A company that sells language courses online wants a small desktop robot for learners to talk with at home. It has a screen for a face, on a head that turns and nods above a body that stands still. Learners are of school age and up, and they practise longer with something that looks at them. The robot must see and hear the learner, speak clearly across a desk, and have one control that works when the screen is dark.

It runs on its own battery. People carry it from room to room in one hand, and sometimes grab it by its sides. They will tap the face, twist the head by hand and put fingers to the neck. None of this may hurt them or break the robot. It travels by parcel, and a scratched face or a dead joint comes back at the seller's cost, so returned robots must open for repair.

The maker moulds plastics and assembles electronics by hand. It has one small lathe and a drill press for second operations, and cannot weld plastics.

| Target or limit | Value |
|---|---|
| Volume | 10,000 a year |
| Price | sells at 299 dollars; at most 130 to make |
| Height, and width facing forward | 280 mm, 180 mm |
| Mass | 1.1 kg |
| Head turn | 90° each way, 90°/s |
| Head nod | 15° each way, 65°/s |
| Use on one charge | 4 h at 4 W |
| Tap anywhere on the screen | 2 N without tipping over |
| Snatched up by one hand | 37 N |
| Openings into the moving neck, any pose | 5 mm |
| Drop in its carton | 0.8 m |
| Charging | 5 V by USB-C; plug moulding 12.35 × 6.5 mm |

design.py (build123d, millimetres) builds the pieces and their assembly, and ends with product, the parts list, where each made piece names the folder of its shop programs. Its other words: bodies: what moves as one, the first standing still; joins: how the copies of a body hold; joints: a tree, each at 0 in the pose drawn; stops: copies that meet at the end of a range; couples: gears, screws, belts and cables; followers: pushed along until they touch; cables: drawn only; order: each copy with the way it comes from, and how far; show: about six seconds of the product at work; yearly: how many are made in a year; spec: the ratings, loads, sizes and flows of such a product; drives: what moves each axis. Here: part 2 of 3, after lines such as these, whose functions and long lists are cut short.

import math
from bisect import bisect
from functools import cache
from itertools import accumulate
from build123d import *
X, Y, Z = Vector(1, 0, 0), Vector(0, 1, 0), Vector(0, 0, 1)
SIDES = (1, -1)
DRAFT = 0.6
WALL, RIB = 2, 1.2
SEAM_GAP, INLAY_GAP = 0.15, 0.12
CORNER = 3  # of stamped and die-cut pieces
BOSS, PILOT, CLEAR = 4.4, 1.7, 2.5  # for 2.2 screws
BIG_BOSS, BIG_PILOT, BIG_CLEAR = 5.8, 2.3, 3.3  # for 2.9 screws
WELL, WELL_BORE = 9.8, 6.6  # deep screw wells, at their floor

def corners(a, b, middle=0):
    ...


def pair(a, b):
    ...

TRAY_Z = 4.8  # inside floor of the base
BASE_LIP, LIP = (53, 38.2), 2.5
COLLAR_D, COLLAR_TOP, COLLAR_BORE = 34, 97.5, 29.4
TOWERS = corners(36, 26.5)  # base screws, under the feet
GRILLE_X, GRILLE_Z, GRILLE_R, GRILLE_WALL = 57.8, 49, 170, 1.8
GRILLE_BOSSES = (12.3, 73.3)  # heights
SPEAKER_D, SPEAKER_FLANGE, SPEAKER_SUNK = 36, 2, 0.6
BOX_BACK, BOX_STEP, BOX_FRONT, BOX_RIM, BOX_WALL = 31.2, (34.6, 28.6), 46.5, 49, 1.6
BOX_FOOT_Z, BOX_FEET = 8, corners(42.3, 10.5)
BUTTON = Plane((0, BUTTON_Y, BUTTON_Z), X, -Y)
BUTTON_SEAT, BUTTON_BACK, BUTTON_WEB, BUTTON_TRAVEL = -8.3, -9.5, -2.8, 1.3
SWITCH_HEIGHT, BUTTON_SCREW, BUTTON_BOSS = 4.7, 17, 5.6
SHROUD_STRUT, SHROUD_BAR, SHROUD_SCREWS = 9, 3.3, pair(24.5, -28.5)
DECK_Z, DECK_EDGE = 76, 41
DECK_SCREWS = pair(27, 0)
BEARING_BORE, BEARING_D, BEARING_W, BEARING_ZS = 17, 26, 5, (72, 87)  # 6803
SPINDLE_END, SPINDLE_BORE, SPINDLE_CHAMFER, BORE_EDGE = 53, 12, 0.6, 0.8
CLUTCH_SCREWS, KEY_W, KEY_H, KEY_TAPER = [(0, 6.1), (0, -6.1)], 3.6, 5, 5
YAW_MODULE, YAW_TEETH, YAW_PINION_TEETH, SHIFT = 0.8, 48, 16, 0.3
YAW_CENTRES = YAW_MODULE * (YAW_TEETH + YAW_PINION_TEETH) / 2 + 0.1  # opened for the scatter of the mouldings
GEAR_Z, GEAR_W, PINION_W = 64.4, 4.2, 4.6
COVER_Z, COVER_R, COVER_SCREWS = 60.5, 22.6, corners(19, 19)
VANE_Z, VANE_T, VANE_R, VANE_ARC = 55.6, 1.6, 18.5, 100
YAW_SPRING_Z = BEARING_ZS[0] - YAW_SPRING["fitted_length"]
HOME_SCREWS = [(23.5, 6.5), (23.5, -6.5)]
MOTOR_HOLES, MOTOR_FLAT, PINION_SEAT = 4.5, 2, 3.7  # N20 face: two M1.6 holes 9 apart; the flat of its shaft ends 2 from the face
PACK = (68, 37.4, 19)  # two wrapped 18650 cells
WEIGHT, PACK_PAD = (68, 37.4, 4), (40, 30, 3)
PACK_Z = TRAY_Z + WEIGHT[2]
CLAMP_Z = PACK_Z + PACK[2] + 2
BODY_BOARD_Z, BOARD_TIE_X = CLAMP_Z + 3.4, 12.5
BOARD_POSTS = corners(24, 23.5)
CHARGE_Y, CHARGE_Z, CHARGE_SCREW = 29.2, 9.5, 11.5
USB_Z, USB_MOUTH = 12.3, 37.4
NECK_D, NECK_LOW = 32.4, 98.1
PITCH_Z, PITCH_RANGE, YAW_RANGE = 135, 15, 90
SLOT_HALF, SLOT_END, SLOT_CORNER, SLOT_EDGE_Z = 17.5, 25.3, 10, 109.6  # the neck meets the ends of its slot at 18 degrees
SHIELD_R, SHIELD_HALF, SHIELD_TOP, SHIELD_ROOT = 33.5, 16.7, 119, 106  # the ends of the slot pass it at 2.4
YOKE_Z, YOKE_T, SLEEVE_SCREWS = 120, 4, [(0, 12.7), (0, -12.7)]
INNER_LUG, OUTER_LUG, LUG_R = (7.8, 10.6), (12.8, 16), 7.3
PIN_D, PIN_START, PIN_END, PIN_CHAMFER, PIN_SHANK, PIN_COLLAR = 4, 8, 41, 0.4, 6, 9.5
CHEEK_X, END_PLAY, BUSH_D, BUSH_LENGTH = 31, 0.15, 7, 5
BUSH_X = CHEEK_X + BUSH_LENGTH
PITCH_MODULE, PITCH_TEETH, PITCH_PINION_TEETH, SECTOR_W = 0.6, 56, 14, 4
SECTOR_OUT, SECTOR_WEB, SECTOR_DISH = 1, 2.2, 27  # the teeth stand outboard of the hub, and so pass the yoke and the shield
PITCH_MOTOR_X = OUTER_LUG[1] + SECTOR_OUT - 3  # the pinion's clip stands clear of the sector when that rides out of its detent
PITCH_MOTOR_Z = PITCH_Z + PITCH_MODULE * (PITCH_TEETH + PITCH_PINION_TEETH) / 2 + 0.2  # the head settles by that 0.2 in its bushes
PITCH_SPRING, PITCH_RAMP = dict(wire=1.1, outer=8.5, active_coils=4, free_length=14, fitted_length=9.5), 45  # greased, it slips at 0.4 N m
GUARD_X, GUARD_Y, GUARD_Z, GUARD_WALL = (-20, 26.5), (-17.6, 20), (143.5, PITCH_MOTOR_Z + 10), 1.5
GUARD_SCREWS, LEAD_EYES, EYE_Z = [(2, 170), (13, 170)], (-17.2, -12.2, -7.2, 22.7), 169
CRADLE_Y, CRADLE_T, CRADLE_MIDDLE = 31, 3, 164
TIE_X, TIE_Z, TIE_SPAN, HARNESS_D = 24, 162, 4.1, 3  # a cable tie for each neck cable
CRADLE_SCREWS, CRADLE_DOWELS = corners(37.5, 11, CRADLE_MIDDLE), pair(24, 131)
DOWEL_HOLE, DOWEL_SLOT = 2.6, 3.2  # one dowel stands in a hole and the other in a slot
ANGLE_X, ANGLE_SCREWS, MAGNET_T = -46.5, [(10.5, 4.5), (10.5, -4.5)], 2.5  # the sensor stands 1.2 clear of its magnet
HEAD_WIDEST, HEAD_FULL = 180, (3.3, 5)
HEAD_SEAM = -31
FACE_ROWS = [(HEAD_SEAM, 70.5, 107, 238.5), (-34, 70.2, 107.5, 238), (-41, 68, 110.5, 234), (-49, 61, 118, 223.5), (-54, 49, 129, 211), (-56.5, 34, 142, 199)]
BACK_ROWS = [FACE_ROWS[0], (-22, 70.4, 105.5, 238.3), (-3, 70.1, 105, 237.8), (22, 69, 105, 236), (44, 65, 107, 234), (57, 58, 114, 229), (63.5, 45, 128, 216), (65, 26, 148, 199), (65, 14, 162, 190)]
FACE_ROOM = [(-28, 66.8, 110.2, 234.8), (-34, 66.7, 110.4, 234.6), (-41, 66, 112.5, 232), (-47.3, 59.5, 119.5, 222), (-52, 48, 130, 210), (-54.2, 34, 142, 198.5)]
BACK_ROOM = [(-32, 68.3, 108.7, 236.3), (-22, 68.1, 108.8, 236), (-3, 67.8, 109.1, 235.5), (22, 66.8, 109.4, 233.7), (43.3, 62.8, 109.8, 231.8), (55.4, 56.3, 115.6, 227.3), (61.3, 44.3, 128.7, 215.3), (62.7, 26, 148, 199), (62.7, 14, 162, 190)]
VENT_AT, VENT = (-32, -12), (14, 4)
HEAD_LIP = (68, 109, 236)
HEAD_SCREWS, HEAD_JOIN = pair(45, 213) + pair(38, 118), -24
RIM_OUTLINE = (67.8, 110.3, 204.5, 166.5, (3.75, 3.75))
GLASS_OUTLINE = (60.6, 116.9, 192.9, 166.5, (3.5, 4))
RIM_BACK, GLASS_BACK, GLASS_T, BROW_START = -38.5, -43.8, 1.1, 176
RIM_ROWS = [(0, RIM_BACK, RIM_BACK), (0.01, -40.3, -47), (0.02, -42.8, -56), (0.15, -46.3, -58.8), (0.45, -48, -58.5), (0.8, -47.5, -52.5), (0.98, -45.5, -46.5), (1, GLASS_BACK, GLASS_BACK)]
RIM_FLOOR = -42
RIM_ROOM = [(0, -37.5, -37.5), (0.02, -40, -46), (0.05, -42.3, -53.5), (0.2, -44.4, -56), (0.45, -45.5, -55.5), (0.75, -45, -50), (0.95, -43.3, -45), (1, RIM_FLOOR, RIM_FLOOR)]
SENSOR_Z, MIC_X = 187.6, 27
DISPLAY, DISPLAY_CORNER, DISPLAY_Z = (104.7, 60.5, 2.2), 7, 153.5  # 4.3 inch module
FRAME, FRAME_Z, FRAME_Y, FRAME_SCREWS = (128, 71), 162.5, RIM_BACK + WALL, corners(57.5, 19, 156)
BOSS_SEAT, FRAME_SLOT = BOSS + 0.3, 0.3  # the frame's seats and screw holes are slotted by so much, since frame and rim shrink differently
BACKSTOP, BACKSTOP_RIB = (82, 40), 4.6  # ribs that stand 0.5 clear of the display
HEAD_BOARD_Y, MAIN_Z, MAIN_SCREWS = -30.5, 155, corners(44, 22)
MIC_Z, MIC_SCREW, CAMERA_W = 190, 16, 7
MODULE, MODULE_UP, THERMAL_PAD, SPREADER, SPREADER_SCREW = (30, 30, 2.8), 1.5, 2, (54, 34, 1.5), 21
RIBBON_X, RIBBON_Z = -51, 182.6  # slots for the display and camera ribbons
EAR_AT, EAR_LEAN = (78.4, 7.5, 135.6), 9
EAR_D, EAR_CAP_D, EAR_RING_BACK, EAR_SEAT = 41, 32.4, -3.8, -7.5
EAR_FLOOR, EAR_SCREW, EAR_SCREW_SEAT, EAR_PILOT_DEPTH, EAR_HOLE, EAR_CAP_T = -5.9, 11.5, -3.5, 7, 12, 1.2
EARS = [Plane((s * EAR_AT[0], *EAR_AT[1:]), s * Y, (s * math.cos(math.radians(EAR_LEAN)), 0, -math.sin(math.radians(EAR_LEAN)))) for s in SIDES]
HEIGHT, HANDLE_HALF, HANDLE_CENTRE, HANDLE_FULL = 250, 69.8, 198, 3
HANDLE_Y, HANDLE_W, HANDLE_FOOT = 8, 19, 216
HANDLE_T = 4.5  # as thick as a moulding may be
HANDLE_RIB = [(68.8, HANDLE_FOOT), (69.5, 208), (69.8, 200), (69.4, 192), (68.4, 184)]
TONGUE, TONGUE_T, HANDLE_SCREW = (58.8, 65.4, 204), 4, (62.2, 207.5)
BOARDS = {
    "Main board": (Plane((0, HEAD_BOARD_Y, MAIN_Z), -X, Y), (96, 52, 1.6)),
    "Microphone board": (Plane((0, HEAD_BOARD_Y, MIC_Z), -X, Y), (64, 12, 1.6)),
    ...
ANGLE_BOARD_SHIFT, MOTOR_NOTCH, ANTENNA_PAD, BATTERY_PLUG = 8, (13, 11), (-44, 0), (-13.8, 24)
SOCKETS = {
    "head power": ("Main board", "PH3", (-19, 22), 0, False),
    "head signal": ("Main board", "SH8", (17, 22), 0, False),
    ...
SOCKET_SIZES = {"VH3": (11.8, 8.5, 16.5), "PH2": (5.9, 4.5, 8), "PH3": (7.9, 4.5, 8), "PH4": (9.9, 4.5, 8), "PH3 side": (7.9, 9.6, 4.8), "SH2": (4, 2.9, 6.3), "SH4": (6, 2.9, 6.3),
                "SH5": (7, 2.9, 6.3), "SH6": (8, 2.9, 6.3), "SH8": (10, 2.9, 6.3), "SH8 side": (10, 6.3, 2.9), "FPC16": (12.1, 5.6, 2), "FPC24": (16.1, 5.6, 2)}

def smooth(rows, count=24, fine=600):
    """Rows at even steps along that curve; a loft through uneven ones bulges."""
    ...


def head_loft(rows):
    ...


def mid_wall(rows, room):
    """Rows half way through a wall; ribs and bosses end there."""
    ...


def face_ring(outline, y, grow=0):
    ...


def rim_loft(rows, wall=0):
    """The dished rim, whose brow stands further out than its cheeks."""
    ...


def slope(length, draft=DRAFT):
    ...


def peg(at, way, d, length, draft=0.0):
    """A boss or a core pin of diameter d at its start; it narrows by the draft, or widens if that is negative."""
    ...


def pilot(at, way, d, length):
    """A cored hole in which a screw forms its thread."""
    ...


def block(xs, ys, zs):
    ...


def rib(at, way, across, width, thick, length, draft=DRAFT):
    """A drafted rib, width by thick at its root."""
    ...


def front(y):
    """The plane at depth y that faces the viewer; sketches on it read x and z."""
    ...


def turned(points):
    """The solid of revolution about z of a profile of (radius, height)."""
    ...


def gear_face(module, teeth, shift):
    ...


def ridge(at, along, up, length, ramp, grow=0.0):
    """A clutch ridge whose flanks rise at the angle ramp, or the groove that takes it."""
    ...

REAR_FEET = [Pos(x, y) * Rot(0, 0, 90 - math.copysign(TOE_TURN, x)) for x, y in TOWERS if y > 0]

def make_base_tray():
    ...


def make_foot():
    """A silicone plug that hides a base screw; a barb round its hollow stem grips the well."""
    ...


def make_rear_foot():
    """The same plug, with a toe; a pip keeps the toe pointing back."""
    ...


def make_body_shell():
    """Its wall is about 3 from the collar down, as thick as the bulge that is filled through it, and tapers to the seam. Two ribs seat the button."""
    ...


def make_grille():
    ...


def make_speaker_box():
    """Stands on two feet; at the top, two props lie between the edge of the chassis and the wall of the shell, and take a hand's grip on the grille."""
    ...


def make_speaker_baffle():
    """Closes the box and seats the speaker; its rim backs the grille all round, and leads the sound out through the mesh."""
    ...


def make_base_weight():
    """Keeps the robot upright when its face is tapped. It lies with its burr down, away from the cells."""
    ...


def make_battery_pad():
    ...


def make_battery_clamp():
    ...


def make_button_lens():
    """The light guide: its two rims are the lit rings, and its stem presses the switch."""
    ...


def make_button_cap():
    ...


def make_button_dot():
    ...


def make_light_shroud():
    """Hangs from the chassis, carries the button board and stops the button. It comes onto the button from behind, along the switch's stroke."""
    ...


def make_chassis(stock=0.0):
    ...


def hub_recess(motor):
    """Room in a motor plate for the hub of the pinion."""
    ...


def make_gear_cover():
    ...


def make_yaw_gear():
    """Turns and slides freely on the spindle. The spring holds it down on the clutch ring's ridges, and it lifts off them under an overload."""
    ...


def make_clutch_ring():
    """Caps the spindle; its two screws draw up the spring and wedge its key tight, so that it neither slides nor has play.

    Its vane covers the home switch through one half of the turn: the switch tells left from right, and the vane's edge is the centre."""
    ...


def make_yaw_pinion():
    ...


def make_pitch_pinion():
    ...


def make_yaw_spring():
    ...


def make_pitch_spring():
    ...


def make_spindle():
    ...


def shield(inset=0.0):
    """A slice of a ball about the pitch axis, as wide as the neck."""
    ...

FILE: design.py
def make_neck_sleeve():
    """The neck. Inside the head it flares into a shield that fills the slot at every angle of the nod, so that no finger gets in."""
    r, lip, top = NECK_D / 2, COLLAR_BORE / 2 - 0.4, SHIELD_ROOT + 1
    with BuildPart() as sleeve:
        with BuildSketch(Plane.XZ):
            Polygon((0, 95.4), (lip - 0.05, 95.4), (lip, NECK_LOW), (r - 0.45, NECK_LOW), (r - 0.15, NECK_LOW + 0.3), (r, top), (0, top), align=None)
        revolve(axis=Axis.Z)
        add(shield())
        add([shield(WALL), peg((0, 0, 95.4), Z, 2 * lip - 2.4, top - 95.4, 1)], mode=Mode.SUBTRACT)
        add([peg((x, y, YOKE_Z), -Z, BOSS - 0.1, YOKE_Z - SHIELD_ROOT, -DRAFT) for x, y in SLEEVE_SCREWS])
        add([rib((0, s * 23, SHIELD_TOP - 3), -Z, X, RIB, 17.4, 12, -DRAFT) & shield(WALL / 2) for s in SIDES])
        add([pilot((x, y, YOKE_Z), -Z, PILOT, 12) for x, y in SLEEVE_SCREWS], mode=Mode.SUBTRACT)
    return sleeve.part


def make_pitch_sector():
    """A spring holds its ridge in the yoke's groove. One sector of it works at a time, but it is toothed all round:
    however far it slips, the pinion stays in mesh, and turns it on until the ridge drops in again."""
    hub, face = LUG_R - 0.3, -SECTOR_OUT
    with BuildPart() as sector:
        extrude(Plane.XY.offset(face) * gear_face(PITCH_MODULE, PITCH_TEETH, -SHIFT), amount=SECTOR_W, dir=Z)
        add(peg((0, 0, face + SECTOR_WEB), Z, SECTOR_DISH, SECTOR_W, -2), mode=Mode.SUBTRACT)
        add(peg((0, 0, SECTOR_W), -Z, 2 * hub, SECTOR_W, -2))
        add(ridge((0.3 - hub, 0, SECTOR_W), X, Z, 2 * hub - 0.6, PITCH_RAMP))
        spring_seat = peg((0, 0, 0), -Z, PITCH_SPRING["outer"] + 0.7, SECTOR_OUT, -10)
        add([peg((0, 0, 0), Z, PIN_SHANK + 0.2, 6), peg((0, 0, 0), Z, PIN_SHANK + 1, 0.5, 45), spring_seat], mode=Mode.SUBTRACT)
    return sector.part


def pin_profile():
    """Radius and distance from the middle of the yoke: knurled end, shank for sector and spring, collar, journal."""
    r, shank, collar, bevel = PIN_D / 2, PIN_SHANK / 2, PIN_COLLAR / 2, PIN_CHAMFER
    stop, seat, thrust = OUTER_LUG[1], OUTER_LUG[1] + SECTOR_W + PITCH_SPRING["fitted_length"], CHEEK_X - END_PLAY
    return [(0, PIN_START), (r - bevel, PIN_START), (r, PIN_START + bevel), (r, stop), (shank - 0.2, stop), (shank, stop + 0.2), (shank, seat), (collar, seat), (collar, thrust - bevel),
            (collar - bevel, thrust), (r, thrust), (r, PIN_END - bevel), (r - bevel, PIN_END), (0, PIN_END)]


def make_pitch_pin():
    """Pressed into the yoke up to its shoulder. The right one carries the sector and the spring in with it, and its collar draws the spring up."""
    with BuildPart() as pin:
        with BuildSketch(Plane.XZ):
            Polygon(*pin_profile(), align=None)
        revolve(axis=Axis.Z)
    return pin.part


def make_pitch_bush():
    """Slides along the pin into the cradle from outside, and so locks the pin in the cheek's slot; a clip or the magnet keeps it there."""
    bore, r = PIN_D / 2 + 0.1, BUSH_D / 2 - 0.08
    with BuildPart() as bush:
        with BuildSketch(Plane.XZ):
            Polygon((bore, 0), (4.5, 0), (4.5, 1), (r, 1), (r, BUSH_LENGTH - 0.4), (r - 0.3, BUSH_LENGTH), (bore + 0.3, BUSH_LENGTH), (bore, BUSH_LENGTH - 0.3), align=None)
        revolve(axis=Axis.Z)
    return bush.part


def cradle_bores(side):
    """What the side core on that side forms in the cradle."""
    bores = [peg((side * (CHEEK_X - 1), 0, PITCH_Z), side * X, BUSH_D, 10)]
    if side < 0:
        return bores + [pilot((ANGLE_X, y, PITCH_Z + z), X, PILOT, 12) for y, z in ANGLE_SCREWS]
    return bores + [hub_recess(PITCH_MOTOR)] + [peg((PITCH_MOTOR_X, y, PITCH_MOTOR_Z), X, d, 5) for y, d in ((0, 4.1), (MOTOR_HOLES, 1.8), (-MOTOR_HOLES, 1.8))]


def make_pitch_cradle():
    """Screwed into the back of the head; its slotted cheeks slide over the yoke's pins, and it carries the pitch motor."""
    reach, (screw_x, screw_z) = CRADLE_Y + 9, CRADLE_SCREWS[0]
    with BuildPart() as cradle:
        with BuildSketch(front(CRADLE_Y)):
            with Locations((0, CRADLE_MIDDLE)):
                RectangleRounded(2 * screw_x + 10, 2 * (screw_z - CRADLE_MIDDLE) + 10, 5)
            with Locations((0, PITCH_Z - 10)):
                RectangleRounded(2 * CHEEK_X + 6.6, 30, 1, align=(Align.CENTER, Align.MIN))
            with Locations((0, PITCH_Z - 10)):  # room for the shield
                RectangleRounded(2 * SLOT_HALF + 2, 12, 2, mode=Mode.SUBTRACT)
            with Locations(*CRADLE_SCREWS):
                Circle(BIG_CLEAR / 2, mode=Mode.SUBTRACT)
            with Locations(CRADLE_DOWELS[0]):
                Circle(DOWEL_HOLE / 2, mode=Mode.SUBTRACT)
            with Locations(CRADLE_DOWELS[1]):
                SlotOverall(DOWEL_SLOT, DOWEL_HOLE, mode=Mode.SUBTRACT)
            with Locations(*pair(TIE_X - TIE_SPAN / 2 - 0.2, TIE_Z), *pair(TIE_X + TIE_SPAN / 2 + 0.2, TIE_Z)):
                Rectangle(1.5, 3, mode=Mode.SUBTRACT)
        extrude(amount=-CRADLE_T)
        with BuildSketch(Plane.YZ.offset(-50), mode=Mode.PRIVATE) as cheek:
            with BuildLine():
                Polyline((0, PITCH_Z + 7.5), (12, PITCH_Z + 11), (CRADLE_Y - 5, screw_z + 3), (CRADLE_Y, screw_z + 4), (CRADLE_Y, PITCH_Z - 9), (0, PITCH_Z - 7.5))
                ThreePointArc((0, PITCH_Z - 7.5), (-7.4, PITCH_Z), (0, PITCH_Z + 7.5))
            make_face()
        profile = Solid.extrude(cheek.sketch.face(), X * 100)
        for s in SIDES:
            add(profile & rib((s * (CHEEK_X + 1.25), CRADLE_Y, PITCH_Z), -Y, X, 2.5 + 2 * slope(CRADLE_Y, 0.52), 100, reach, 0.52))
            add(peg((s * (CHEEK_X + 1), 0, PITCH_Z), s * X, 11, BUSH_LENGTH - 2))
        add(rib((0, 0, PITCH_Z), -Y, X, 90, PIN_D + 0.1, 9, -4), mode=Mode.SUBTRACT)
        add([peg((ANGLE_X, y, PITCH_Z + z), X, BOSS, -ANGLE_X - CHEEK_X - 1, -DRAFT) for y, z in ANGLE_SCREWS])
        add([peg((x, GUARD_Y[1], z), Y, BOSS, CRADLE_Y - GUARD_Y[1], -DRAFT) for x, z in GUARD_SCREWS])
        # Motor plate, its arm and a roof that stiffens it
        add(block((PITCH_MOTOR_X, PITCH_MOTOR_X + WALL), (-8, 8), (PITCH_MOTOR_Z - 6.5, PITCH_MOTOR_Z + 6.5)))
        add(rib((PITCH_MOTOR_X + 1, CRADLE_Y, PITCH_MOTOR_Z), -Y, X, 2.4, 13.2, CRADLE_Y - 8))
        add(rib((PITCH_MOTOR_X - 9.2, CRADLE_Y, PITCH_MOTOR_Z + 7.1), -Y, X, 23, 2.4, CRADLE_Y + 8))
        add(cradle_bores(1) + cradle_bores(-1) + [pilot((x, GUARD_Y[1], z), Y, PILOT, CRADLE_Y - GUARD_Y[1]) for x, z in GUARD_SCREWS], mode=Mode.SUBTRACT)
    return cradle.part


def guard_hood(inset=0.0):
    (left, right), (nose, back), (low, top) = GUARD_X, GUARD_Y, GUARD_Z
    hood = rib(((left + right) / 2, back, low), -Y, X, right - left - 2 * inset, 2 * (top - low - inset), back - nose - inset)
    return hood - rib((0, back, low - 30), -Y, X, 90, 60, 50, -DRAFT)


def make_pitch_guard():
    """Covers the pitch gears and the motor's encoder. The head's leads are clipped into its eyes, so that their loops lie above it."""
    (left, right), back, top = GUARD_X, GUARD_Y[1], GUARD_Z[1]
    with BuildPart() as guard:
        add(guard_hood())
        add(guard_hood(GUARD_WALL), mode=Mode.SUBTRACT)
        with BuildSketch(front(back)):
            with Locations(((left + right) / 2, top - 1)):
                Rectangle(right - left - 0.2, 7.4, align=(Align.CENTER, Align.MIN))
            with Locations(*GUARD_SCREWS):
                Circle(CLEAR / 2, mode=Mode.SUBTRACT)
            with Locations(*[(x, EYE_Z) for x in LEAD_EYES]):
                Circle(1.6, mode=Mode.SUBTRACT)
                Rectangle(1.2, 5, align=(Align.CENTER, Align.MIN), mode=Mode.SUBTRACT)
        extrude(amount=WALL)
    return guard.part


# ======================================================================== Head
def face_pocket(grow=0.0, floor=RIM_BACK):
    return Solid.make_loft([face_ring(RIM_OUTLINE, floor, SEAM_GAP + grow), face_ring(RIM_OUTLINE, floor - 25, SEAM_GAP + grow + slope(25))])


def face_window():
    with BuildPart() as window:
        with BuildSketch(front(FRAME_Y + 0.5)), Locations((0, 158.7)):
            RectangleRounded(122.8, 72.4, 14)
        extrude(amount=4)
    return window.part.solid()


def neck_slot():
    """Open toward the face. Its end slopes at 45 degrees, and pushes a fingertip out as it nears the neck."""
    wires = []
    for z, end in ((SLOT_EDGE_Z - 7, SLOT_END + 7), (SLOT_EDGE_Z, SLOT_END), (SLOT_EDGE_Z + 2, SLOT_END)):
        with BuildSketch() as outline, Locations((0, end - 40)):
            RectangleRounded(2 * SLOT_HALF, 80, SLOT_CORNER)
        wires.append(Plane.XY.offset(z) * outline.face().outer_wire())
    return Solid.make_loft(wires, ruled=True)


def make_face_shell():
    with BuildPart() as shell:
        add(head_loft(smooth(FACE_ROWS)))
        add(head_loft([(HEAD_SEAM - 1, *HEAD_LIP), (HEAD_SEAM + LIP, *HEAD_LIP)]))
        add(head_loft(smooth(FACE_ROOM)) - face_pocket(WALL, FRAME_Y), mode=Mode.SUBTRACT)
        add([face_pocket(), face_window()], mode=Mode.SUBTRACT)
        brow = head_loft(mid_wall(FACE_ROWS, FACE_ROOM))
        tall = HEAD_JOIN - FRAME_Y + 0.5
        add([peg((x, HEAD_JOIN, z), -Y, BIG_BOSS, tall, -DRAFT) for x, z in HEAD_SCREWS])
        add([peg((x, HEAD_JOIN - tall, z), -Y, BIG_BOSS + 2 * slope(tall), 20, -DRAFT) & brow for x, z in HEAD_SCREWS[:2]])
        # The tongue closes the front of the neck slot
        add(rib((0, HEAD_SEAM - 0.5, HEAD_LIP[1] - 0.3), Y, X, 2 * (SLOT_HALF - 0.2), 2.4, 10) - neck_slot().rotate(Axis.Z, 180))
        add([pilot((x, HEAD_JOIN, z), -Y, BIG_PILOT, 20 if z > HEAD_WIDEST else 12) for x, z in HEAD_SCREWS], mode=Mode.SUBTRACT)
    return shell.part


def display_pocket():
    w, h, _ = DISPLAY
    with BuildPart() as pocket:
        with BuildSketch(front(RIM_BACK)), Locations((0, DISPLAY_Z)):
            RectangleRounded(w + 0.6, h + 0.6, DISPLAY_CORNER + 0.3)
        extrude(amount=RIM_BACK - GLASS_BACK + 0.2)
    return pocket.part.solid()


def make_face_rim():
    with BuildPart() as rim:
        add(rim_loft(RIM_ROWS))
        add(rim_loft(RIM_ROOM, 1.8), mode=Mode.SUBTRACT)
        add([peg((x, FRAME_Y, z), -Y, BOSS, FRAME_Y - RIM_FLOOR + 0.5, -1) for x, z in FRAME_SCREWS])
        ports = [peg((x, RIM_FLOOR + 0.5, SENSOR_Z), -Y, d, 2.5) for x, d in ((0, 4.8), (MIC_X, 1.6), (-MIC_X, 1.6))]
        add(ports + [display_pocket()] + [pilot((x, FRAME_Y, z), -Y, PILOT, 5.6) for x, z in FRAME_SCREWS], mode=Mode.SUBTRACT)
    return rim.part


def band_section(thick, flare=0.0):
    """Across the handle: x along its width, y outward, with the crown of its back at y = 0."""
    half = HANDLE_W / 2
    with BuildSketch() as section:
        with BuildLine():
            ThreePointArc((half, -0.6), (0, 0), (-half, -0.6))
            Line((-half, -0.6), (-half - flare, 0.5 - thick))
            ThreePointArc((-half - flare, 0.5 - thick), (0, -thick), (half + flare, 0.5 - thick))
            Line((half + flare, 0.5 - thick), (half, -0.6))
        make_face()
        fillet(section.vertices(), 1.4)
    return section.face().outer_wire()


def make_handle():
    rise, count = HEIGHT - HANDLE_CENTRE, 20
    start = math.atan2((up := (HANDLE_FOOT - HANDLE_CENTRE) / rise), (1 - up ** HANDLE_FULL) ** (1 / HANDLE_FULL))
    sections = []
    for k in range(count + 1):
        c, s = math.cos(turn := start + (math.pi - 2 * start) * k / count), math.sin(turn)
        r = (abs(c) ** HANDLE_FULL + s ** HANDLE_FULL) ** (-1 / HANDLE_FULL)
        out = Vector(c * abs(c) ** (HANDLE_FULL - 2) / HANDLE_HALF, 0, 0 if k in (0, count) else s ** (HANDLE_FULL - 1) / rise).normalized()
        sections.append(Plane((HANDLE_HALF * r * c, HANDLE_Y, HANDLE_CENTRE + rise * r * s), Y, Y.cross(out)).location * band_section(HANDLE_T))
    inner, outer, low = TONGUE
    with BuildPart() as handle:
        add(Solid.make_loft(sections))
        with BuildSketch(Plane.YZ):  # the feet have draft from the middle of the band
            with Locations((HANDLE_Y, HANDLE_FOOT + 0.01)):
                Polygon((0, 0), (HANDLE_W, slope(HANDLE_W)), (HANDLE_W, -5), (-HANDLE_W, -5), (-HANDLE_W, slope(HANDLE_W)), align=None)
        extrude(amount=HANDLE_HALF + 5, both=True, mode=Mode.SUBTRACT)
        for s in SIDES:
            with BuildSketch(front(HANDLE_Y)):
                tongue = [(inner + 0.8, low), (outer - 0.8, low), (outer, low + 0.8), (outer, 223), (inner, 223), (inner, low + 0.8)]
                Polygon(*[(s * x, z) for x, z in tongue[::s]], align=None)
                with Locations((s * HANDLE_SCREW[0], HANDLE_SCREW[1])):
                    Circle(CLEAR / 2, mode=Mode.SUBTRACT)
            extrude(amount=TONGUE_T / 2, both=True)
    return handle.part


def head_wells():
    return [peg((x, HEAD_JOIN + WALL, z), Y, WELL_BORE, 95, -DRAFT) for x, z in HEAD_SCREWS]


def ear_holes():
    return [peg(ear.from_local_coords((0, 0, EAR_SEAT)) + s * X, -s * X, EAR_HOLE + 0.5, 8, 1) for s, ear in zip(SIDES, EARS)]


def ear_pilots():
    """Place and way of the holes for the ears' screws, which lean with the ears and are drilled."""
    return [(ear.from_local_coords((x, y, EAR_SEAT)), -ear.z_dir) for ear in EARS for x, y in pair(EAR_SCREW, 0)]


def tongue_slots():
    inner, outer, low = TONGUE
    slots = [rib((s * (inner + outer) / 2, HANDLE_Y - 0.24, low - 0.5), Z, X, outer - inner + 0.1, TONGUE_T + 0.4, 30, -0.55) for s in SIDES]
    return slots + [rib((s * (outer - 0.7), HANDLE_Y, HANDLE_FOOT + 0.01), Z, X, 2, HANDLE_W + 0.2, 6, -2) for s in SIDES]


def underside_openings():
    """The slot for the neck, and the vent beside it."""
    with BuildPart() as vent:
        with BuildSketch(Plane.XY.offset(100)), Locations(VENT_AT):
            SlotOverall(*VENT)
        extrude(amount=11.5)
    return [neck_slot(), vent.part.solid()]


def back_moulding():
    r = EAR_D / 2
    with BuildPart() as collar:
        with BuildSketch(Plane.XZ):
            with BuildLine():
                Spline((r - 0.2, EAR_SEAT), (r + 0.6, EAR_SEAT - 2.5), (r + 1.35, EAR_SEAT - 6), (r + 2.6, EAR_SEAT - 12))
                Polyline((r + 2.6, EAR_SEAT - 12), (r - 2 - slope(12, EAR_LEAN + 1), EAR_SEAT - 12), (r - 2, EAR_SEAT), (r - 0.2, EAR_SEAT))
            make_face()
        revolve(axis=Axis.Z)
    handle_rib = Solid.make_loft([Plane((x, HANDLE_Y, z), Y, -Z).location * band_section(9, 2.5) for x, z in HANDLE_RIB])
    with BuildPart() as shell:
        add(head_loft(smooth(BACK_ROWS)))
        add([handle_rib, handle_rib.mirror(Plane.YZ)])
        for ear in EARS:
            add(ear.location * collar.part)
            add([peg(ear.from_local_coords((s * EAR_SCREW, 0, EAR_SEAT)), -ear.z_dir, BOSS, 4, -EAR_LEAN - 1) for s in SIDES])
        add(head_loft(smooth(BACK_ROOM)), mode=Mode.SUBTRACT)
        seat, behind = CRADLE_Y + CRADLE_T, HANDLE_Y + TONGUE_T / 2
        bosses = [peg((x, HEAD_JOIN, z), Y, WELL, 95, -DRAFT) for x, z in HEAD_SCREWS]
        bosses += [peg((x, seat, z), Y, BIG_BOSS, 35, -DRAFT) for x, z in CRADLE_SCREWS]
        bosses += [peg((x, seat, z), Y, 3.8, 35, -DRAFT) for x, z in CRADLE_DOWELS]
        bosses += [peg((s * HANDLE_SCREW[0], behind, HANDLE_SCREW[1]), Y, BOSS, 40, -DRAFT) for s in SIDES]
        bosses += [rib((s * (HANDLE_SCREW[0] + 3), behind + 0.5, HANDLE_SCREW[1]), Y, X, 4, 3, 30, -DRAFT) for s in SIDES]
        inside = head_loft(mid_wall(BACK_ROWS, BACK_ROOM))
        add([b & inside for b in bosses] + [peg((x, seat, z), -Y, 2.5, 2.5, 2) for x, z in CRADLE_DOWELS])
        holes = [peg((x, HEAD_JOIN, z), Y, BIG_CLEAR, 3) for x, z in HEAD_SCREWS] + [pilot((x, seat, z), Y, BIG_PILOT, 24) for x, z in CRADLE_SCREWS]
        holes += [pilot((s * HANDLE_SCREW[0], behind, HANDLE_SCREW[1]), Y, PILOT, 9) for s in SIDES]
        add(holes + head_wells() + tongue_slots() + ear_holes() + underside_openings(), mode=Mode.SUBTRACT)
    return shell.part


def make_back_shell():
    with BuildPart() as shell:
        add(back_moulding())
        add([peg(at, way, PILOT, EAR_PILOT_DEPTH) for at, way in ear_pilots()], mode=Mode.SUBTRACT)
    return shell.part


def make_ear_housing():
    r = EAR_D / 2 - 0.2
    with BuildPart() as housing:
        with BuildSketch(Plane.XZ):
            Polygon((EAR_HOLE / 2, EAR_SEAT), (17, EAR_SEAT), (17, EAR_SEAT - 1.1), (18, EAR_SEAT - 1.1), (18.3, EAR_SEAT - 0.7), (18.3, EAR_SEAT), (r - 0.4, EAR_SEAT), (r - 0.05, EAR_SEAT + 0.4),
                    (r, EAR_RING_BACK), (r - 1.5, EAR_RING_BACK), (r - 1.55, EAR_FLOOR), (EAR_HOLE / 2, EAR_FLOOR), align=None)
        revolve(axis=Axis.Z)
        with Locations(*pair(EAR_SCREW, 0)):
            Hole(CLEAR / 2, 10)
    return housing.part


def make_ear_light_ring():
    """The diffuser; its two cups press the LED board into the housing."""
    r, cap, board = EAR_D / 2, EAR_CAP_D / 2, EAR_FLOOR + BOARDS["Ear board"][1][2]
    with BuildPart() as diffuser:
        with BuildSketch(Plane.XZ) as profile:
            Polygon((0, -EAR_CAP_T - 0.1), (cap, -EAR_CAP_T - 0.1), (cap, -0.1), (r - 0.1, -0.1), (r, EAR_RING_BACK), (r - 1.85, EAR_RING_BACK), (r - 1.85, -4.7), (r - 3.1, -4.7), (r - 3.2, -2.6), (0, -2.6), align=None)
            fillet(profile.vertices().group_by(Axis.Y)[-1].sort_by(Axis.X)[-1], 1.6)
        revolve(axis=Axis.Z)
        add([peg((x, y, board), Z, 7.2, 2.5, -1) for x, y in pair(EAR_SCREW, 0)])
        add([peg((x, y, z), Z, d, 5) for x, y in pair(EAR_SCREW, 0) for z, d in ((EAR_SCREW_SEAT, 4.8), (board, CLEAR))], mode=Mode.SUBTRACT)
    return diffuser.part


def make_ear_cap():
    with BuildPart() as cap:
        with BuildSketch(Plane.XY.offset(-0.05)):
            Circle(EAR_CAP_D / 2 - INLAY_GAP)
        extrude(amount=-EAR_CAP_T)
        fillet(cap.edges().sort_by(Axis.Z)[-1], 0.4)
    return cap.part


SPREADER_Y = HEAD_BOARD_Y + BOARDS["Main board"][1][2] + MODULE[2] + 0.75 * THERMAL_PAD
HEAD_POSTS = [(x, MAIN_Z + z) for x, z in MAIN_SCREWS] + pair(MIC_SCREW, MIC_Z)
SPREADER_POSTS = pair(SPREADER_SCREW, MAIN_Z + MODULE_UP)


def make_head_frame():
    """Clamps the rim to the face shell, backs the camera, and carries the boards."""
    back, (wide, high) = FRAME_Y + WALL, BACKSTOP
    with BuildPart() as frame:
        with BuildSketch(front(FRAME_Y)):
            with Locations((0, FRAME_Z)):
                RectangleRounded(*FRAME, 11)
            with Locations((RIBBON_X, MAIN_Z)):
                SlotOverall(20, 3, rotation=90, mode=Mode.SUBTRACT)
            with Locations((0, RIBBON_Z)):
                SlotOverall(11, 2, mode=Mode.SUBTRACT)
            with Locations(*pair(MIC_X, SENSOR_Z)):
                Circle(2.55, mode=Mode.SUBTRACT)
            with Locations(*FRAME_SCREWS):
                SlotOverall(CLEAR + FRAME_SLOT, CLEAR, mode=Mode.SUBTRACT)
        extrude(amount=-WALL)
        for s in SIDES:
            add([rib((0, FRAME_Y, DISPLAY_Z + s * high / 2), -Y, X, wide + 1.5, 1.5, BACKSTOP_RIB), rib((s * wide / 2, FRAME_Y, DISPLAY_Z), -Y, Z, high, 1.5, BACKSTOP_RIB)])
        with BuildSketch(front(FRAME_Y)):  # pocket for the camera, and seats for the rim's bosses
            with Locations((0, SENSOR_Z + 0.6)):
                Rectangle(CAMERA_W + 2.6, CAMERA_W + 1.4)
            with Locations((0, SENSOR_Z - 0.5)):
                Rectangle(CAMERA_W + 0.2, CAMERA_W + 1.2, mode=Mode.SUBTRACT)
            with Locations(*FRAME_SCREWS):
                Circle(3.5)
                SlotOverall(BOSS_SEAT + FRAME_SLOT, BOSS_SEAT, mode=Mode.SUBTRACT)
        extrude(amount=2)
        posts = [(p, HEAD_BOARD_Y) for p in HEAD_POSTS] + [(p, SPREADER_Y) for p in SPREADER_POSTS]
        add([peg((x, y, z), -Y, BOSS, y - back, -1) for (x, z), y in posts])
        add([peg((x, HEAD_BOARD_Y, z), -Y, 6.4, HEAD_BOARD_Y - back, -1) for x, z in SPREADER_POSTS])  # these back the board where the thermal pad presses
        add([pilot((x, y, z), -Y, PILOT, y - FRAME_Y) for (x, z), y in posts], mode=Mode.SUBTRACT)
    return frame.part


BOOT_HEAD, BOOT_LENGTH, BOOT_SQUEEZE = 4.7, 13.1, 0.7  # free sizes; the head is squeezed by 15%, the stem by 11%


def make_microphone_boot():
    """A silicone duct from the port in the glass to the microphone; z = 0 is on the board."""
    with BuildPart() as boot:
        with BuildSketch(Plane.XZ):
            Polygon((0.9, 0), (3.4, 0), (3.4, BOOT_HEAD), (2.5, BOOT_HEAD), (2.4, BOOT_LENGTH), (0.8, BOOT_LENGTH), align=None)
        revolve(axis=Axis.Z)
    return boot.part


def make_heat_spreader():
    with BuildPart() as spreader:
        with BuildSketch():
            RectangleRounded(*SPREADER[:2], CORNER)
            with Locations(*pair(SPREADER_SCREW, 0)):
                Circle(CLEAR / 2, mode=Mode.SUBTRACT)
        extrude(amount=SPREADER[2])
    return spreader.part


# ======================================================================== Bare boards
BOARD_HOLES = {
    "Main board": [(p, CLEAR) for p in MAIN_SCREWS] + [(p, 5.2) for p in pair(SPREADER_SCREW, MODULE_UP)],
    "Microphone board": [(p, CLEAR) for p in pair(MIC_SCREW, 0)] + [(p, 0.5) for p in pair(MIC_X, SENSOR_Z - MIC_Z)],
    "Angle board": [(p, CLEAR) for p in ANGLE_SCREWS],
    "Body board": [(p, CLEAR) for p in BOARD_POSTS] + [((BATTERY_PLUG[0] + k * 3.96, BATTERY_PLUG[1] + 0.55), 1.7) for k in (-1, 0, 1)],  # JST VH pins
    "Charge board": [(p, CLEAR) for p in pair(CHARGE_SCREW, 0)],
    "Button board": [(p, CLEAR) for p in pair(BUTTON_SCREW, 0)],
    "Ear board": [(p, CLEAR) for p in pair(EAR_SCREW, 0)],
}


def board_outline(name):
    w, h, _ = BOARDS[name][1]
    with BuildSketch() as outline:
        if name == "Ear board":
            Circle(w / 2)
        else:
            with Locations((ANGLE_BOARD_SHIFT * (name == "Angle board"), 0)):
                Rectangle(w, h)
            if name == "Body board":
                with Locations((0, h / 2)):
                    Rectangle(*MOTOR_NOTCH, align=(Align.CENTER, Align.MAX), mode=Mode.SUBTRACT)
            fillet(outline.vertices(), 2)
        if name == "Body board":  # slots for the ties of the neck cables
            with Locations(*corners(BOARD_TIE_X, TIE_SPAN / 2 + 0.2)):
                SlotOverall(4, 1.5, mode=Mode.SUBTRACT)
    return outline.face()


def bare_board(name):
    with BuildPart() as board:
        with BuildSketch():
            add(board_outline(name))
            for place, d in BOARD_HOLES[name]:
                with Locations(place):
                    Circle(d / 2, mode=Mode.SUBTRACT)
        extrude(amount=BOARDS[name][1][2])
    return board.part


def make_main_board():
    return bare_board("Main board")


def make_microphone_board():
    return bare_board("Microphone board")


def make_angle_board():
    return bare_board("Angle board")


def make_body_board():
    return bare_board("Body board")


def make_charge_board():
    return bare_board("Charge board")


def make_button_board():
    return bare_board("Button board")


def make_ear_board():
    return bare_board("Ear board")


# ======================================================================== Bought parts
def make_face_glass():
    """The cover glass of the touch display. The rim's flared opening centres it, and nothing presses on it from behind."""
    with BuildPart() as glass:
        extrude(Face(face_ring(GLASS_OUTLINE, GLASS_BACK - 0.05, -0.2)), amount=GLASS_T, dir=-Y)
        add([peg((x, GLASS_BACK, SENSOR_Z), -Y, d, 2) for x, d in ((0, 3.2), (MIC_X, 1.6), (-MIC_X, 1.6))], mode=Mode.SUBTRACT)
    return glass.part


def slab(w, h, t, r=0.5):
    with BuildPart() as part:
        with BuildSketch():
            RectangleRounded(w, h, r)
        extrude(amount=t)
    return part.part

def make_camera():
    """Its lens ends 0.3 behind the glass."""
    deep = FRAME_Y - RIM_FLOOR
    with BuildPart() as camera:
        Box(CAMERA_W, CAMERA_W, deep, align=(Align.CENTER, Align.CENTER, Align.MIN))
        add(turned([(0, deep), (2.3, deep), (2.3, deep + 1.3), (1.2, deep + 1.3), (0, deep + 1.5)]))
    return camera.part


def make_speaker():
    r = SPEAKER_D / 2
    with BuildPart() as speaker:
        add(turned([(0, -1.5), (4, -2), (6, -3.5), (r - 4, -1), (r - 3, -0.2), (r - 2, -1), (r - 1.5, 0), (r, 0), (r, 0.05 - SPEAKER_FLANGE), (r - 1.5, 0.05 - SPEAKER_FLANGE), (11, -6), (10, -6), (10, -11), (0, -11)]))
    return speaker.part


def make_battery_pack():
    with BuildPart() as pack:
        with BuildSketch(Plane.YZ), Locations((0, PACK[2] / 2)):
            SlotOverall(*PACK[1:])
        extrude(amount=PACK[0] / 2, both=True)
    return pack.part


def make_motor():
    """N20 gearmotor with a Hall encoder and its socket; the face is at z = 0."""
    with BuildPart() as motor:
        Box(12, 10, 9, align=(Align.CENTER, Align.CENTER, Align.MAX))
        with BuildSketch(Plane.XY.offset(-9)):
            Circle(6)
            Rectangle(12, 10, mode=Mode.INTERSECT)
        extrude(amount=-15)
        add([peg((0, 0, 0), Z, 4, 0.7), block((-6, 11), (-5, 5), (-25.2, -24)), block((7.5, 11), (-4, 4), (-24, -20)), peg((0, 0, -25.2), -Z, 9, 3)])
        add([peg((0, 0, -4), Z, 3.05, 5)] + [peg((s * MOTOR_HOLES, 0, 0), -Z, 1.6, 3) for s in SIDES], mode=Mode.SUBTRACT)
    return motor.part


def make_motor_shaft():
    with BuildPart() as shaft:
        add(peg((0, 0, -4), Z, 3, 14))
        chamfer(shaft.edges().sort_by(Axis.Z)[-1], 0.2)
        add(block((-2, 2), (1, 2), (MOTOR_FLAT, 10)), mode=Mode.SUBTRACT)
    return shaft.part


def washer(bore, outside, thick):
    with BuildPart() as part:
        with BuildSketch():
            Circle(outside / 2)
            Circle(bore / 2, mode=Mode.SUBTRACT)
        extrude(amount=thick)
    return part.part


def make_inner_ring():
    with BuildPart() as inner:
        add(washer(BEARING_BORE, 19.9, BEARING_W))
        chamfer(inner.edges().filter_by(GeomType.CIRCLE).group_by(SortBy.RADIUS)[0], 0.3)
    return inner.part


def make_outer_ring():
    r = BEARING_D / 2
    with BuildPart() as outer:
        add(turned([(10, 0.3), (11.6, 0.3), (11.6, 0), (r, 0), (r, BEARING_W), (11.6, BEARING_W), (11.6, BEARING_W - 0.3), (10, BEARING_W - 0.3)]))
        chamfer(outer.edges().filter_by(GeomType.CIRCLE).group_by(SortBy.RADIUS)[-1], 0.3)
    return outer.part


def push_on_clip(shaft, outside):
    r, grip = outside / 2, shaft / 2 - 0.02
    with BuildPart() as clip:
        add(turned([(r, 0), (r, 0.2), (grip + 1.7, 0.2), (grip, 1.3), (grip, 1.1), (grip + 1.6, 0)]))
        with BuildSketch(), PolarLocations(0, 4, 45):
            Rectangle(grip + 1.5, 0.5, align=(Align.MIN, Align.CENTER))
        extrude(amount=2, mode=Mode.SUBTRACT)
    return clip.part


def cable_tie(plate, head):
    """Drawn tight round a neck cable and the bridge between two slots of a plate."""
    with BuildPart() as tie:
        with BuildSketch(Plane.XY.offset(-1.25)):
            with Locations((0, (plate - HARNESS_D) / 2)):
                RectangleRounded(TIE_SPAN + 1, HARNESS_D + plate + 2, 1)
                Rectangle(TIE_SPAN - 1, HARNESS_D + plate, mode=Mode.SUBTRACT)
        extrude(amount=2.5)
        add(head)
    return tie.part


def make_cable_tie():
    return cable_tie(CRADLE_T, block((-2.2, 2.2), (CRADLE_T + 0.5, CRADLE_T + 4), (-2.2, 2.2)))


def make_board_tie():
    side, top = TIE_SPAN / 2, -HARNESS_D - 1
    head, slot = block((side, side + 3.5), (top, -0.5), (-2.2, 2.2)), block((side + 1.3, side + 2.4), (top, 0), (-1.3, 1.3))
    return cable_tie(BOARDS["Body board"][1][2], head - slot)


def make_home_switch():
    x, y = HOME_SCREWS[0]
    with BuildPart() as switch:
        add([block((15.6, x + 2.5), (-3, 3), (VANE_Z - 3.4, COVER_Z)), block((x - 2.5, x + 2.5), (-y - 2.5, y + 2.5), (COVER_Z - WALL, COVER_Z))])
        add([block((15, VANE_R + 1), (-4, 4), (VANE_Z - 1.7, VANE_Z + 2.3))] + [peg((*p, COVER_Z), -Z, CLEAR, WALL) for p in HOME_SCREWS], mode=Mode.SUBTRACT)
    return switch.part


def make_magnet():
    """A diametric magnet in a hub that is pushed onto the pin until it bottoms."""
    deep = PIN_END - BUSH_X - END_PLAY
    with BuildPart() as magnet:
        add(peg((0, 0, 0), Z, 8, deep + MAGNET_T))
        add([peg((0, 0, 0), Z, PIN_D - 0.03, deep), peg((0, 0, 0), Z, PIN_D + 0.6, 0.5, 45)], mode=Mode.SUBTRACT)
    return magnet.part


def make_switch_case():
    with BuildPart() as case:
        add(slab(6, 6, 3.2))
        add(peg((0, 0, 0.6), Z, 3.55, 3), mode=Mode.SUBTRACT)
    return case.part


def make_switch_plunger():
    with BuildPart() as plunger:
        add(peg((0, 0, 0.6 + BUTTON_TRAVEL), Z, 3.5, SWITCH_HEIGHT - 0.6 - BUTTON_TRAVEL))
    return plunger.part


def make_usb_socket():
    """USB-C receptacle, 8.94 x 3.26; its mouth is at y = 0."""
    with BuildPart() as socket:
        with BuildSketch(Plane.XZ):
            SlotOverall(8.94, 3.2)
        extrude(amount=6.8)
        with BuildSketch(Plane.XZ):
            SlotOverall(8.34, 2.56)
            Rectangle(6.7, 0.7, mode=Mode.SUBTRACT)
        extrude(amount=6.2, mode=Mode.SUBTRACT)
    return socket.part


@cache
def make_socket(kind):
    """A keyed socket with its plug in place; leads leave upward, or toward -y from the low ones."""
    w, d, h = SOCKET_SIZES[kind]
    with BuildPart() as socket:
        Box(w, d, h, align=(Align.CENTER, Align.CENTER, Align.MIN))
        if h > d:
            add([block((s * (w / 2 - 0.6), s * w), (-d, d), (h - 2, h)) for s in SIDES] + [block((-0.5, 0.5), (-d, 0.5 - d / 2), (1.5, h))], mode=Mode.SUBTRACT)
        else:
            add([block((s * (w / 2 - 0.6), s * w), (-d, 2 - d / 2), (0, h)) for s in SIDES], mode=Mode.SUBTRACT)
    return socket.part


def pan_screw(d, length, head, high, point):
    with BuildPart() as screw:
        add(turned([(0, -length), (d * (0.1 if point > 0.5 else 0.38), -length), (d / 2, point - length), (d / 2, 0), (head / 2, 0), (head / 2, 0.55 * high), (head / 3, high), (0, high)]))
        with BuildSketch(Plane.XY.offset(high)):
            Rectangle(0.55 * head, 0.13 * head)
            Rectangle(0.13 * head, 0.55 * head)
        extrude(amount=-0.6 * high, mode=Mode.SUBTRACT)
    return screw.part


# ======================================================================== Places
def seat(at, out):
    return Plane(Vector(at), z_dir=out).location


def on_board(name, x=0, y=0, turn=0, under=False):
    plane, size = BOARDS[name]
    return plane.location * Pos(x, y, 0 if under else size[2]) * Rot(0, 180 * under, 0) * Rot(0, 0, turn)


def socket_places(name):
    board, _, spot, turn, under = SOCKETS[name]
    place = on_board(board, *spot, turn, under)
    return [ear.location * place for ear in EARS] if board == "Ear board" else [place]


def sockets_of(kind):
    return [(name, k, place) for name in SOCKETS if SOCKETS[name][1] == kind for k, place in enumerate(socket_places(name))]


HALF_TURNS = [Rot(0, 0, 0), Rot(0, 0, 180)]
YAW_MOTOR = Pos(0, YAW_CENTRES, COVER_Z)
PITCH_MOTOR = Plane((PITCH_MOTOR_X, 0, PITCH_MOTOR_Z), Y, X).location
YAW_SHAFT, PITCH_SHAFT = YAW_MOTOR * Rot(0, 0, 180 / YAW_PINION_TEETH), PITCH_MOTOR
PIVOTS = [Plane((0, 0, PITCH_Z), Y, s * X).location for s in SIDES]
SPEAKER = Plane((BOX_RIM + BOX_WALL - SPEAKER_SUNK + SPEAKER_FLANGE, 0, GRILLE_Z), Y, X).location
ANTENNA = Plane((56.5, FRAME_Y + WALL + 0.02, 156), -X, Y).location

# Screws by what they hold: their size, and the seat of each head
SCREWS = {
    "frame": ("2.2x6.5", [seat((x, FRAME_Y + WALL, z), Y) for x, z in FRAME_SCREWS]),
    "main board": ("2.2x6.5", [on_board("Main board", *p) for p in MAIN_SCREWS]),
    "spreader": ("2.2x6.5", [seat((x, SPREADER_Y + SPREADER[2], z), Y) for x, z in SPREADER_POSTS]),
    "microphones": ("2.2x6.5", [on_board("Microphone board", *p) for p in pair(MIC_SCREW, 0)]),
    "angle board": ("2.2x6.5", [on_board("Angle board", *p) for p in ANGLE_SCREWS]),
    "guard": ("2.2x6.5", [seat((x, GUARD_Y[1] - WALL, z), -Y) for x, z in GUARD_SCREWS]),
    "sleeve": ("2.2x6.5", [seat((x, y, YOKE_Z + WALL), Z) for x, y in SLEEVE_SCREWS]),
    "button board": ("2.2x6.5", [on_board("Button board", *p, under=True) for p in pair(BUTTON_SCREW, 0)]),
    "shroud": ("2.2x6.5", [seat((x, y, DECK_Z - WALL), -Z) for x, y in SHROUD_SCREWS]),
    "chassis": ("2.2x6.5", [seat((x, y, DECK_Z), -Z) for x, y in DECK_SCREWS]),
    "home": ("2.2x6.5", [seat((x, y, COVER_Z - WALL), -Z) for x, y in HOME_SCREWS]),
    "grilles": ("2.2x6.5", [turn * seat((BOX_FRONT - WALL, 0, z), -X) for turn in HALF_TURNS for z in GRILLE_BOSSES]),
    "boxes": ("2.2x6.5", [seat((x, y, BOX_FOOT_Z - 1.6), -Z) for x, y in BOX_FEET]),
    "charge board": ("2.2x6.5", [on_board("Charge board", *p) for p in pair(CHARGE_SCREW, 0)]),
    "ears": ("2.2x9.5", [ear.location * Pos(x, y, EAR_SCREW_SEAT) for ear in EARS for x, y in pair(EAR_SCREW, 0)]),
    "handle": ("2.2x9.5", [seat((s * HANDLE_SCREW[0], HANDLE_Y - TONGUE_T / 2, HANDLE_SCREW[1]), -Y) for s in SIDES]),
    "body board": ("2.2x9.5", [on_board("Body board", *p) for p in BOARD_POSTS]),
    "cover": ("2.2x9.5", [seat((x, y, COVER_Z), -Z) for x, y in COVER_SCREWS]),
    "clutch": ("2.2x9.5", [seat((x, y, SPINDLE_END - WALL), -Z) for x, y in CLUTCH_SCREWS]),
    "cradle": ("2.9x9.5", [seat((x, CRADLE_Y, z), -Y) for x, z in CRADLE_SCREWS]),
    "head": ("2.9x9.5", [seat((x, HEAD_JOIN + WALL, z), Y) for x, z in HEAD_SCREWS]),
    "base": ("2.9x13", [seat((x, y, DECK_Z - WALL), -Z) for x, y in TOWERS]),
    # The motor screws have a nylon locking patch
    "yaw motor": ("M1.6x4", [YAW_MOTOR * Pos(s * MOTOR_HOLES, 0, WALL) for s in SIDES]),
    "pitch motor": ("M1.6x4", [PITCH_MOTOR * Pos(s * MOTOR_HOLES, 0, WALL) for s in SIDES]),
}
SCREW_NAMES = {"2.2x6.5": "Small screw", "2.2x9.5": "Long screw", "2.9x9.5": "Head screw", "2.9x13": "Base screw", "M1.6x4": "Motor screw"}


def screws_of(size):
    return [(use, place) for use, (kind, places) in SCREWS.items() if kind == size for place in places]


if __name__ == "__main__":
    grille, speaker_box, baffle, speaker = make_grille(), make_speaker_box(), make_speaker_baffle(), make_speaker()
    foot, rear_foot = make_foot(), make_rear_foot()
    ear_housing, ear_board, ear_ring, ear_cap = make_ear_housing(), make_ear_board(), make_ear_light_ring(), make_ear_cap()
    motor, motor_shaft, pin, bush, boot = make_motor(), make_motor_shaft(), make_pitch_pin(), make_pitch_bush(), make_microphone_boot()
    inner_ring, outer_ring = make_inner_ring(), make_outer_ring()
    small_screw, long_screw = pan_screw(2.2, 6.5, 4.2, 1.8, 1.75), pan_screw(2.2, 9.5, 4.2, 1.8, 1.75)
    head_screw, base_screw, motor_screw = pan_screw(2.9, 9.5, 5.5, 2.4, 2.3), pan_screw(2.9, 13, 5.5, 2.4, 2.3), pan_screw(1.6, 4, 3.2, 1.3, 0.2)
    display_back = GLASS_BACK + DISPLAY[2]
    assembly = Compound(children=[
        Location() * make_base_tray(),  # Base tray-1
        Location() * make_body_shell(),  # Body shell-1
        *[Pos(x, y) * foot for x, y in TOWERS if y < 0],  # Foot
        *[place * rear_foot for place in REAR_FEET],  # Rear foot
        *[turn * grille for turn in HALF_TURNS],  # Grille
        *[turn * speaker_box for turn in HALF_TURNS],  # Speaker box
        *[turn * baffle for turn in HALF_TURNS],  # Speaker baffle
        *[turn * SPEAKER * speaker for turn in HALF_TURNS],  # Speaker
        Pos(0, 0, TRAY_Z) * make_base_weight(),  # Base weight-1
        Pos(0, 0, PACK_Z) * make_battery_pack(),  # Battery pack-1
        Pos(0, 0, CLAMP_Z - PACK_PAD[2]) * make_battery_pad(),  # Battery pad-1
        Location() * make_battery_clamp(),  # Battery clamp-1
        BOARDS["Body board"][0].location * make_body_board(),  # Body board-1
        *[Plane(on_board("Body board", s * BOARD_TIE_X).position, Y, -X).location * make_board_tie() for s in SIDES],  # Board tie
        BOARDS["Charge board"][0].location * make_charge_board(),  # Charge board-1
        Pos(0, USB_MOUTH, USB_Z) * make_usb_socket(),  # USB socket-1
        BUTTON.location * make_button_lens(),  # Button lens-1
        BUTTON.location * make_button_cap(),  # Button cap-1
        BUTTON.location * make_button_dot(),  # Button dot-1
        Location() * make_light_shroud(),  # Light shroud-1
        BOARDS["Button board"][0].location * make_button_board(),  # Button board-1
        on_board("Button board") * make_switch_case(),  # Switch case-1
        on_board("Button board") * make_switch_plunger(),  # Switch plunger-1
        Location() * make_chassis(),  # Chassis-1
        *[Pos(0, 0, z) * outer_ring for z in BEARING_ZS],  # Bearing outer ring
        *[Pos(0, 0, z) * inner_ring for z in BEARING_ZS],  # Bearing inner ring
        Location() * make_gear_cover(),  # Gear cover-1
        Location() * make_home_switch(),  # Home switch-1
        *[place * motor for place in (YAW_MOTOR, PITCH_MOTOR)],  # Gearmotor
        *[place * motor_shaft for place in (YAW_SHAFT, PITCH_SHAFT)],  # Gearmotor shaft
        YAW_SHAFT * Pos(0, 0, PINION_SEAT) * make_yaw_pinion(),  # Yaw pinion-1
        Location() * make_yaw_gear(),  # Yaw gear-1
        Location() * make_clutch_ring(),  # Clutch ring-1
        Pos(0, 0, YAW_SPRING_Z) * make_yaw_spring(),  # Yaw spring-1
        Location() * make_spindle(),  # Spindle-1
        Location() * make_neck_sleeve(),  # Neck sleeve-1
        Plane((OUTER_LUG[1] + SECTOR_W, 0, PITCH_Z), Z, -X).location * make_pitch_sector(),  # Pitch sector-1
        PIVOTS[0] * Pos(0, 0, OUTER_LUG[1] + SECTOR_W) * make_pitch_spring(),  # Pitch spring-1
        *[pivot * pin for pivot in PIVOTS],  # Pitch pin
        *[pivot * Pos(0, 0, BUSH_X) * Rot(180, 0, 0) * bush for pivot in PIVOTS],  # Pitch bush
        PIVOTS[0] * Pos(0, 0, BUSH_X + END_PLAY) * push_on_clip(PIN_D, 11.5),  # Pin clip-1
        PIVOTS[1] * Pos(0, 0, BUSH_X + END_PLAY) * make_magnet(),  # Angle magnet-1
        Location() * make_pitch_cradle(),  # Pitch cradle-1
        Location() * make_pitch_guard(),  # Pitch guard-1
        PITCH_SHAFT * Pos(0, 0, PINION_SEAT) * make_pitch_pinion(),  # Pitch pinion-1
        *[place * Pos(0, 0, PINION_SEAT + PINION_W) * push_on_clip(3, 9.7) for place in (YAW_SHAFT, PITCH_SHAFT)],  # Pinion clip
        *[Pos(s * TIE_X, CRADLE_Y, TIE_Z) * make_cable_tie() for s in SIDES],  # Cable tie
        BOARDS["Angle board"][0].location * make_angle_board(),  # Angle board-1
        Location() * make_back_shell(),  # Back shell-1
        Location() * make_handle(),  # Handle-1
        *[ear.location * ear_housing for ear in EARS],  # Ear housing
        *[ear.location * BOARDS["Ear board"][0].location * ear_board for ear in EARS],  # Ear board
        *[ear.location * ear_ring for ear in EARS],  # Ear light ring
        *[ear.location * ear_cap for ear in EARS],  # Ear cap
        Location() * make_face_shell(),  # Face shell-1
        Location() * make_face_rim(),  # Face rim-1
        Location() * make_face_glass(),  # Face glass-1
        front(display_back).location * Pos(0, DISPLAY_Z) * slab(*DISPLAY, DISPLAY_CORNER),  # Display-1
        front(FRAME_Y).location * Pos(0, SENSOR_Z) * make_camera(),  # Camera-1
        Location() * make_head_frame(),  # Head frame-1
        *[seat((s * MIC_X, HEAD_BOARD_Y + BOOT_SQUEEZE, SENSOR_Z), -Y) * boot for s in SIDES],  # Microphone boot
        BOARDS["Microphone board"][0].location * make_microphone_board(),  # Microphone board-1
        BOARDS["Main board"][0].location * make_main_board(),  # Main board-1
        on_board("Main board", 0, MODULE_UP) * slab(*MODULE),  # Processor module-1
        on_board("Main board", 0, MODULE_UP) * Pos(0, 0, MODULE[2]) * slab(26, 26, THERMAL_PAD),  # Thermal pad-1
        Plane((0, SPREADER_Y, MAIN_Z + MODULE_UP), -X, Y).location * make_heat_spreader(),  # Heat spreader-1
        ANTENNA * slab(10, 28, 0.3),  # Antenna-1
        *[place * make_socket("VH3") for *_, place in sockets_of("VH3")],  # Socket VH3
        *[place * make_socket("PH2") for *_, place in sockets_of("PH2")],  # Socket PH2
        *[place * make_socket("PH3") for *_, place in sockets_of("PH3")],  # Socket PH3
        *[place * make_socket("PH4") for *_, place in sockets_of("PH4")],  # Socket PH4
        *[place * make_socket("PH3 side") for *_, place in sockets_of("PH3 side")],  # Socket PH3 side
        *[place * make_socket("SH2") for *_, place in sockets_of("SH2")],  # Socket SH2
        *[place * make_socket("SH4") for *_, place in sockets_of("SH4")],  # Socket SH4
        *[place * make_socket("SH5") for *_, place in sockets_of("SH5")],  # Socket SH5
        *[place * make_socket("SH6") for *_, place in sockets_of("SH6")],  # Socket SH6
        *[place * make_socket("SH8") for *_, place in sockets_of("SH8")],  # Socket SH8
        *[place * make_socket("SH8 side") for *_, place in sockets_of("SH8 side")],  # Socket SH8 side
        *[place * make_socket("FPC16") for *_, place in sockets_of("FPC16")],  # Socket FPC16
        *[place * make_socket("FPC24") for *_, place in sockets_of("FPC24")],  # Socket FPC24
        *[place * small_screw for _, place in screws_of("2.2x6.5")],  # Small screw
        *[place * long_screw for _, place in screws_of("2.2x9.5")],  # Long screw
        *[place * head_screw for _, place in screws_of("2.9x9.5")],  # Head screw
        *[place * base_screw for _, place in screws_of("2.9x13")],  # Base screw
        *[place * motor_screw for _, place in screws_of("M1.6x4")],  # Motor screw
    ])


# ======================================================================== The product
WHITE, GREY, BODY_GREY, BLACK = "#e9e9e9 plastic", "#8a8f92 plastic", "#747b7a plastic", "#17181a plastic"
MOULDED = {
    "Base tray": ("ABS", WHITE), "Body shell": ("ABS", BODY_GREY), "Grille": ("ABS", WHITE), "Foot": ("silicone", "black rubber"), "Rear foot": ("silicone", "black rubber"),
    "Speaker box": ("ABS", BLACK), "Speaker baffle": ("ABS", BLACK), "Pitch guard": ("ABS", BLACK), "Battery clamp": ("ABS", BLACK), "Light shroud": ("ABS", BLACK),
    "Button lens": ("PC", "#d2f5c8 plastic"), "Button cap": ("ABS", BODY_GREY), "Button dot": ("ABS", BODY_GREY),
    "Chassis": ("PA6-GF30", BLACK), "Gear cover": ("PC-ABS", BLACK), "Pitch cradle": ("PC-ABS", BLACK), "Head frame": ("PC-ABS", BLACK),
    "Yaw gear": ("acetal (POM)", WHITE), "Yaw pinion": ("PA6", WHITE), "Clutch ring": ("PA6-GF30", BLACK),
    "Pitch sector": ("acetal (POM)", WHITE), "Pitch pinion": ("PA6", WHITE), "Pitch bush": ("acetal (POM)", WHITE),
    "Spindle": ("PA6-GF30", BLACK), "Neck sleeve": ("ABS", BODY_GREY),
    "Back shell": ("ABS", GREY), "Face shell": ("ABS", WHITE), "Face rim": ("PC", "#0b0b0d plastic"), "Handle": ("PC-ABS", BODY_GREY),
    "Ear housing": ("ABS", GREY), "Ear light ring": ("PC", "#f2fbfa plastic"), "Ear cap": ("ABS", GREY), "Microphone boot": ("silicone", "black rubber"),
}
MADE = {
    **MOULDED, **{name: ("FR4", "green plastic") for name in BOARDS},
    "Base weight": ("galvanised steel DX51D", "zinc steel"), "Heat spreader": ("aluminium 5052-H32", "aluminium"),
    "Battery pad": ("foam", "black rubber"), "Pitch pin": ("stainless steel 304", "stainless steel"),
    "Pitch spring": ("spring steel", "steel"),
}
GEARMOTOR = "N20 DC gear motor 5 V 2 W, 298:1, 45 rpm, 0.1 N m, with Hall encoder"
TOUCH_DISPLAY = "4.3 inch IPS touch display 800 x 480, MIPI, 3.3 V 0.6 W, bonded to its black-masked 1.1 mm cover glass, touch controller on its one ribbon"
SWITCH = "soft tactile switch 6 x 6 x 5, 1.6 N, travel 1.3, with its silicone return dome"


def bought(name, finish, material, grams, **more):
    return {"bought": name, "finish": finish, "material": material, "grams": grams, **more}
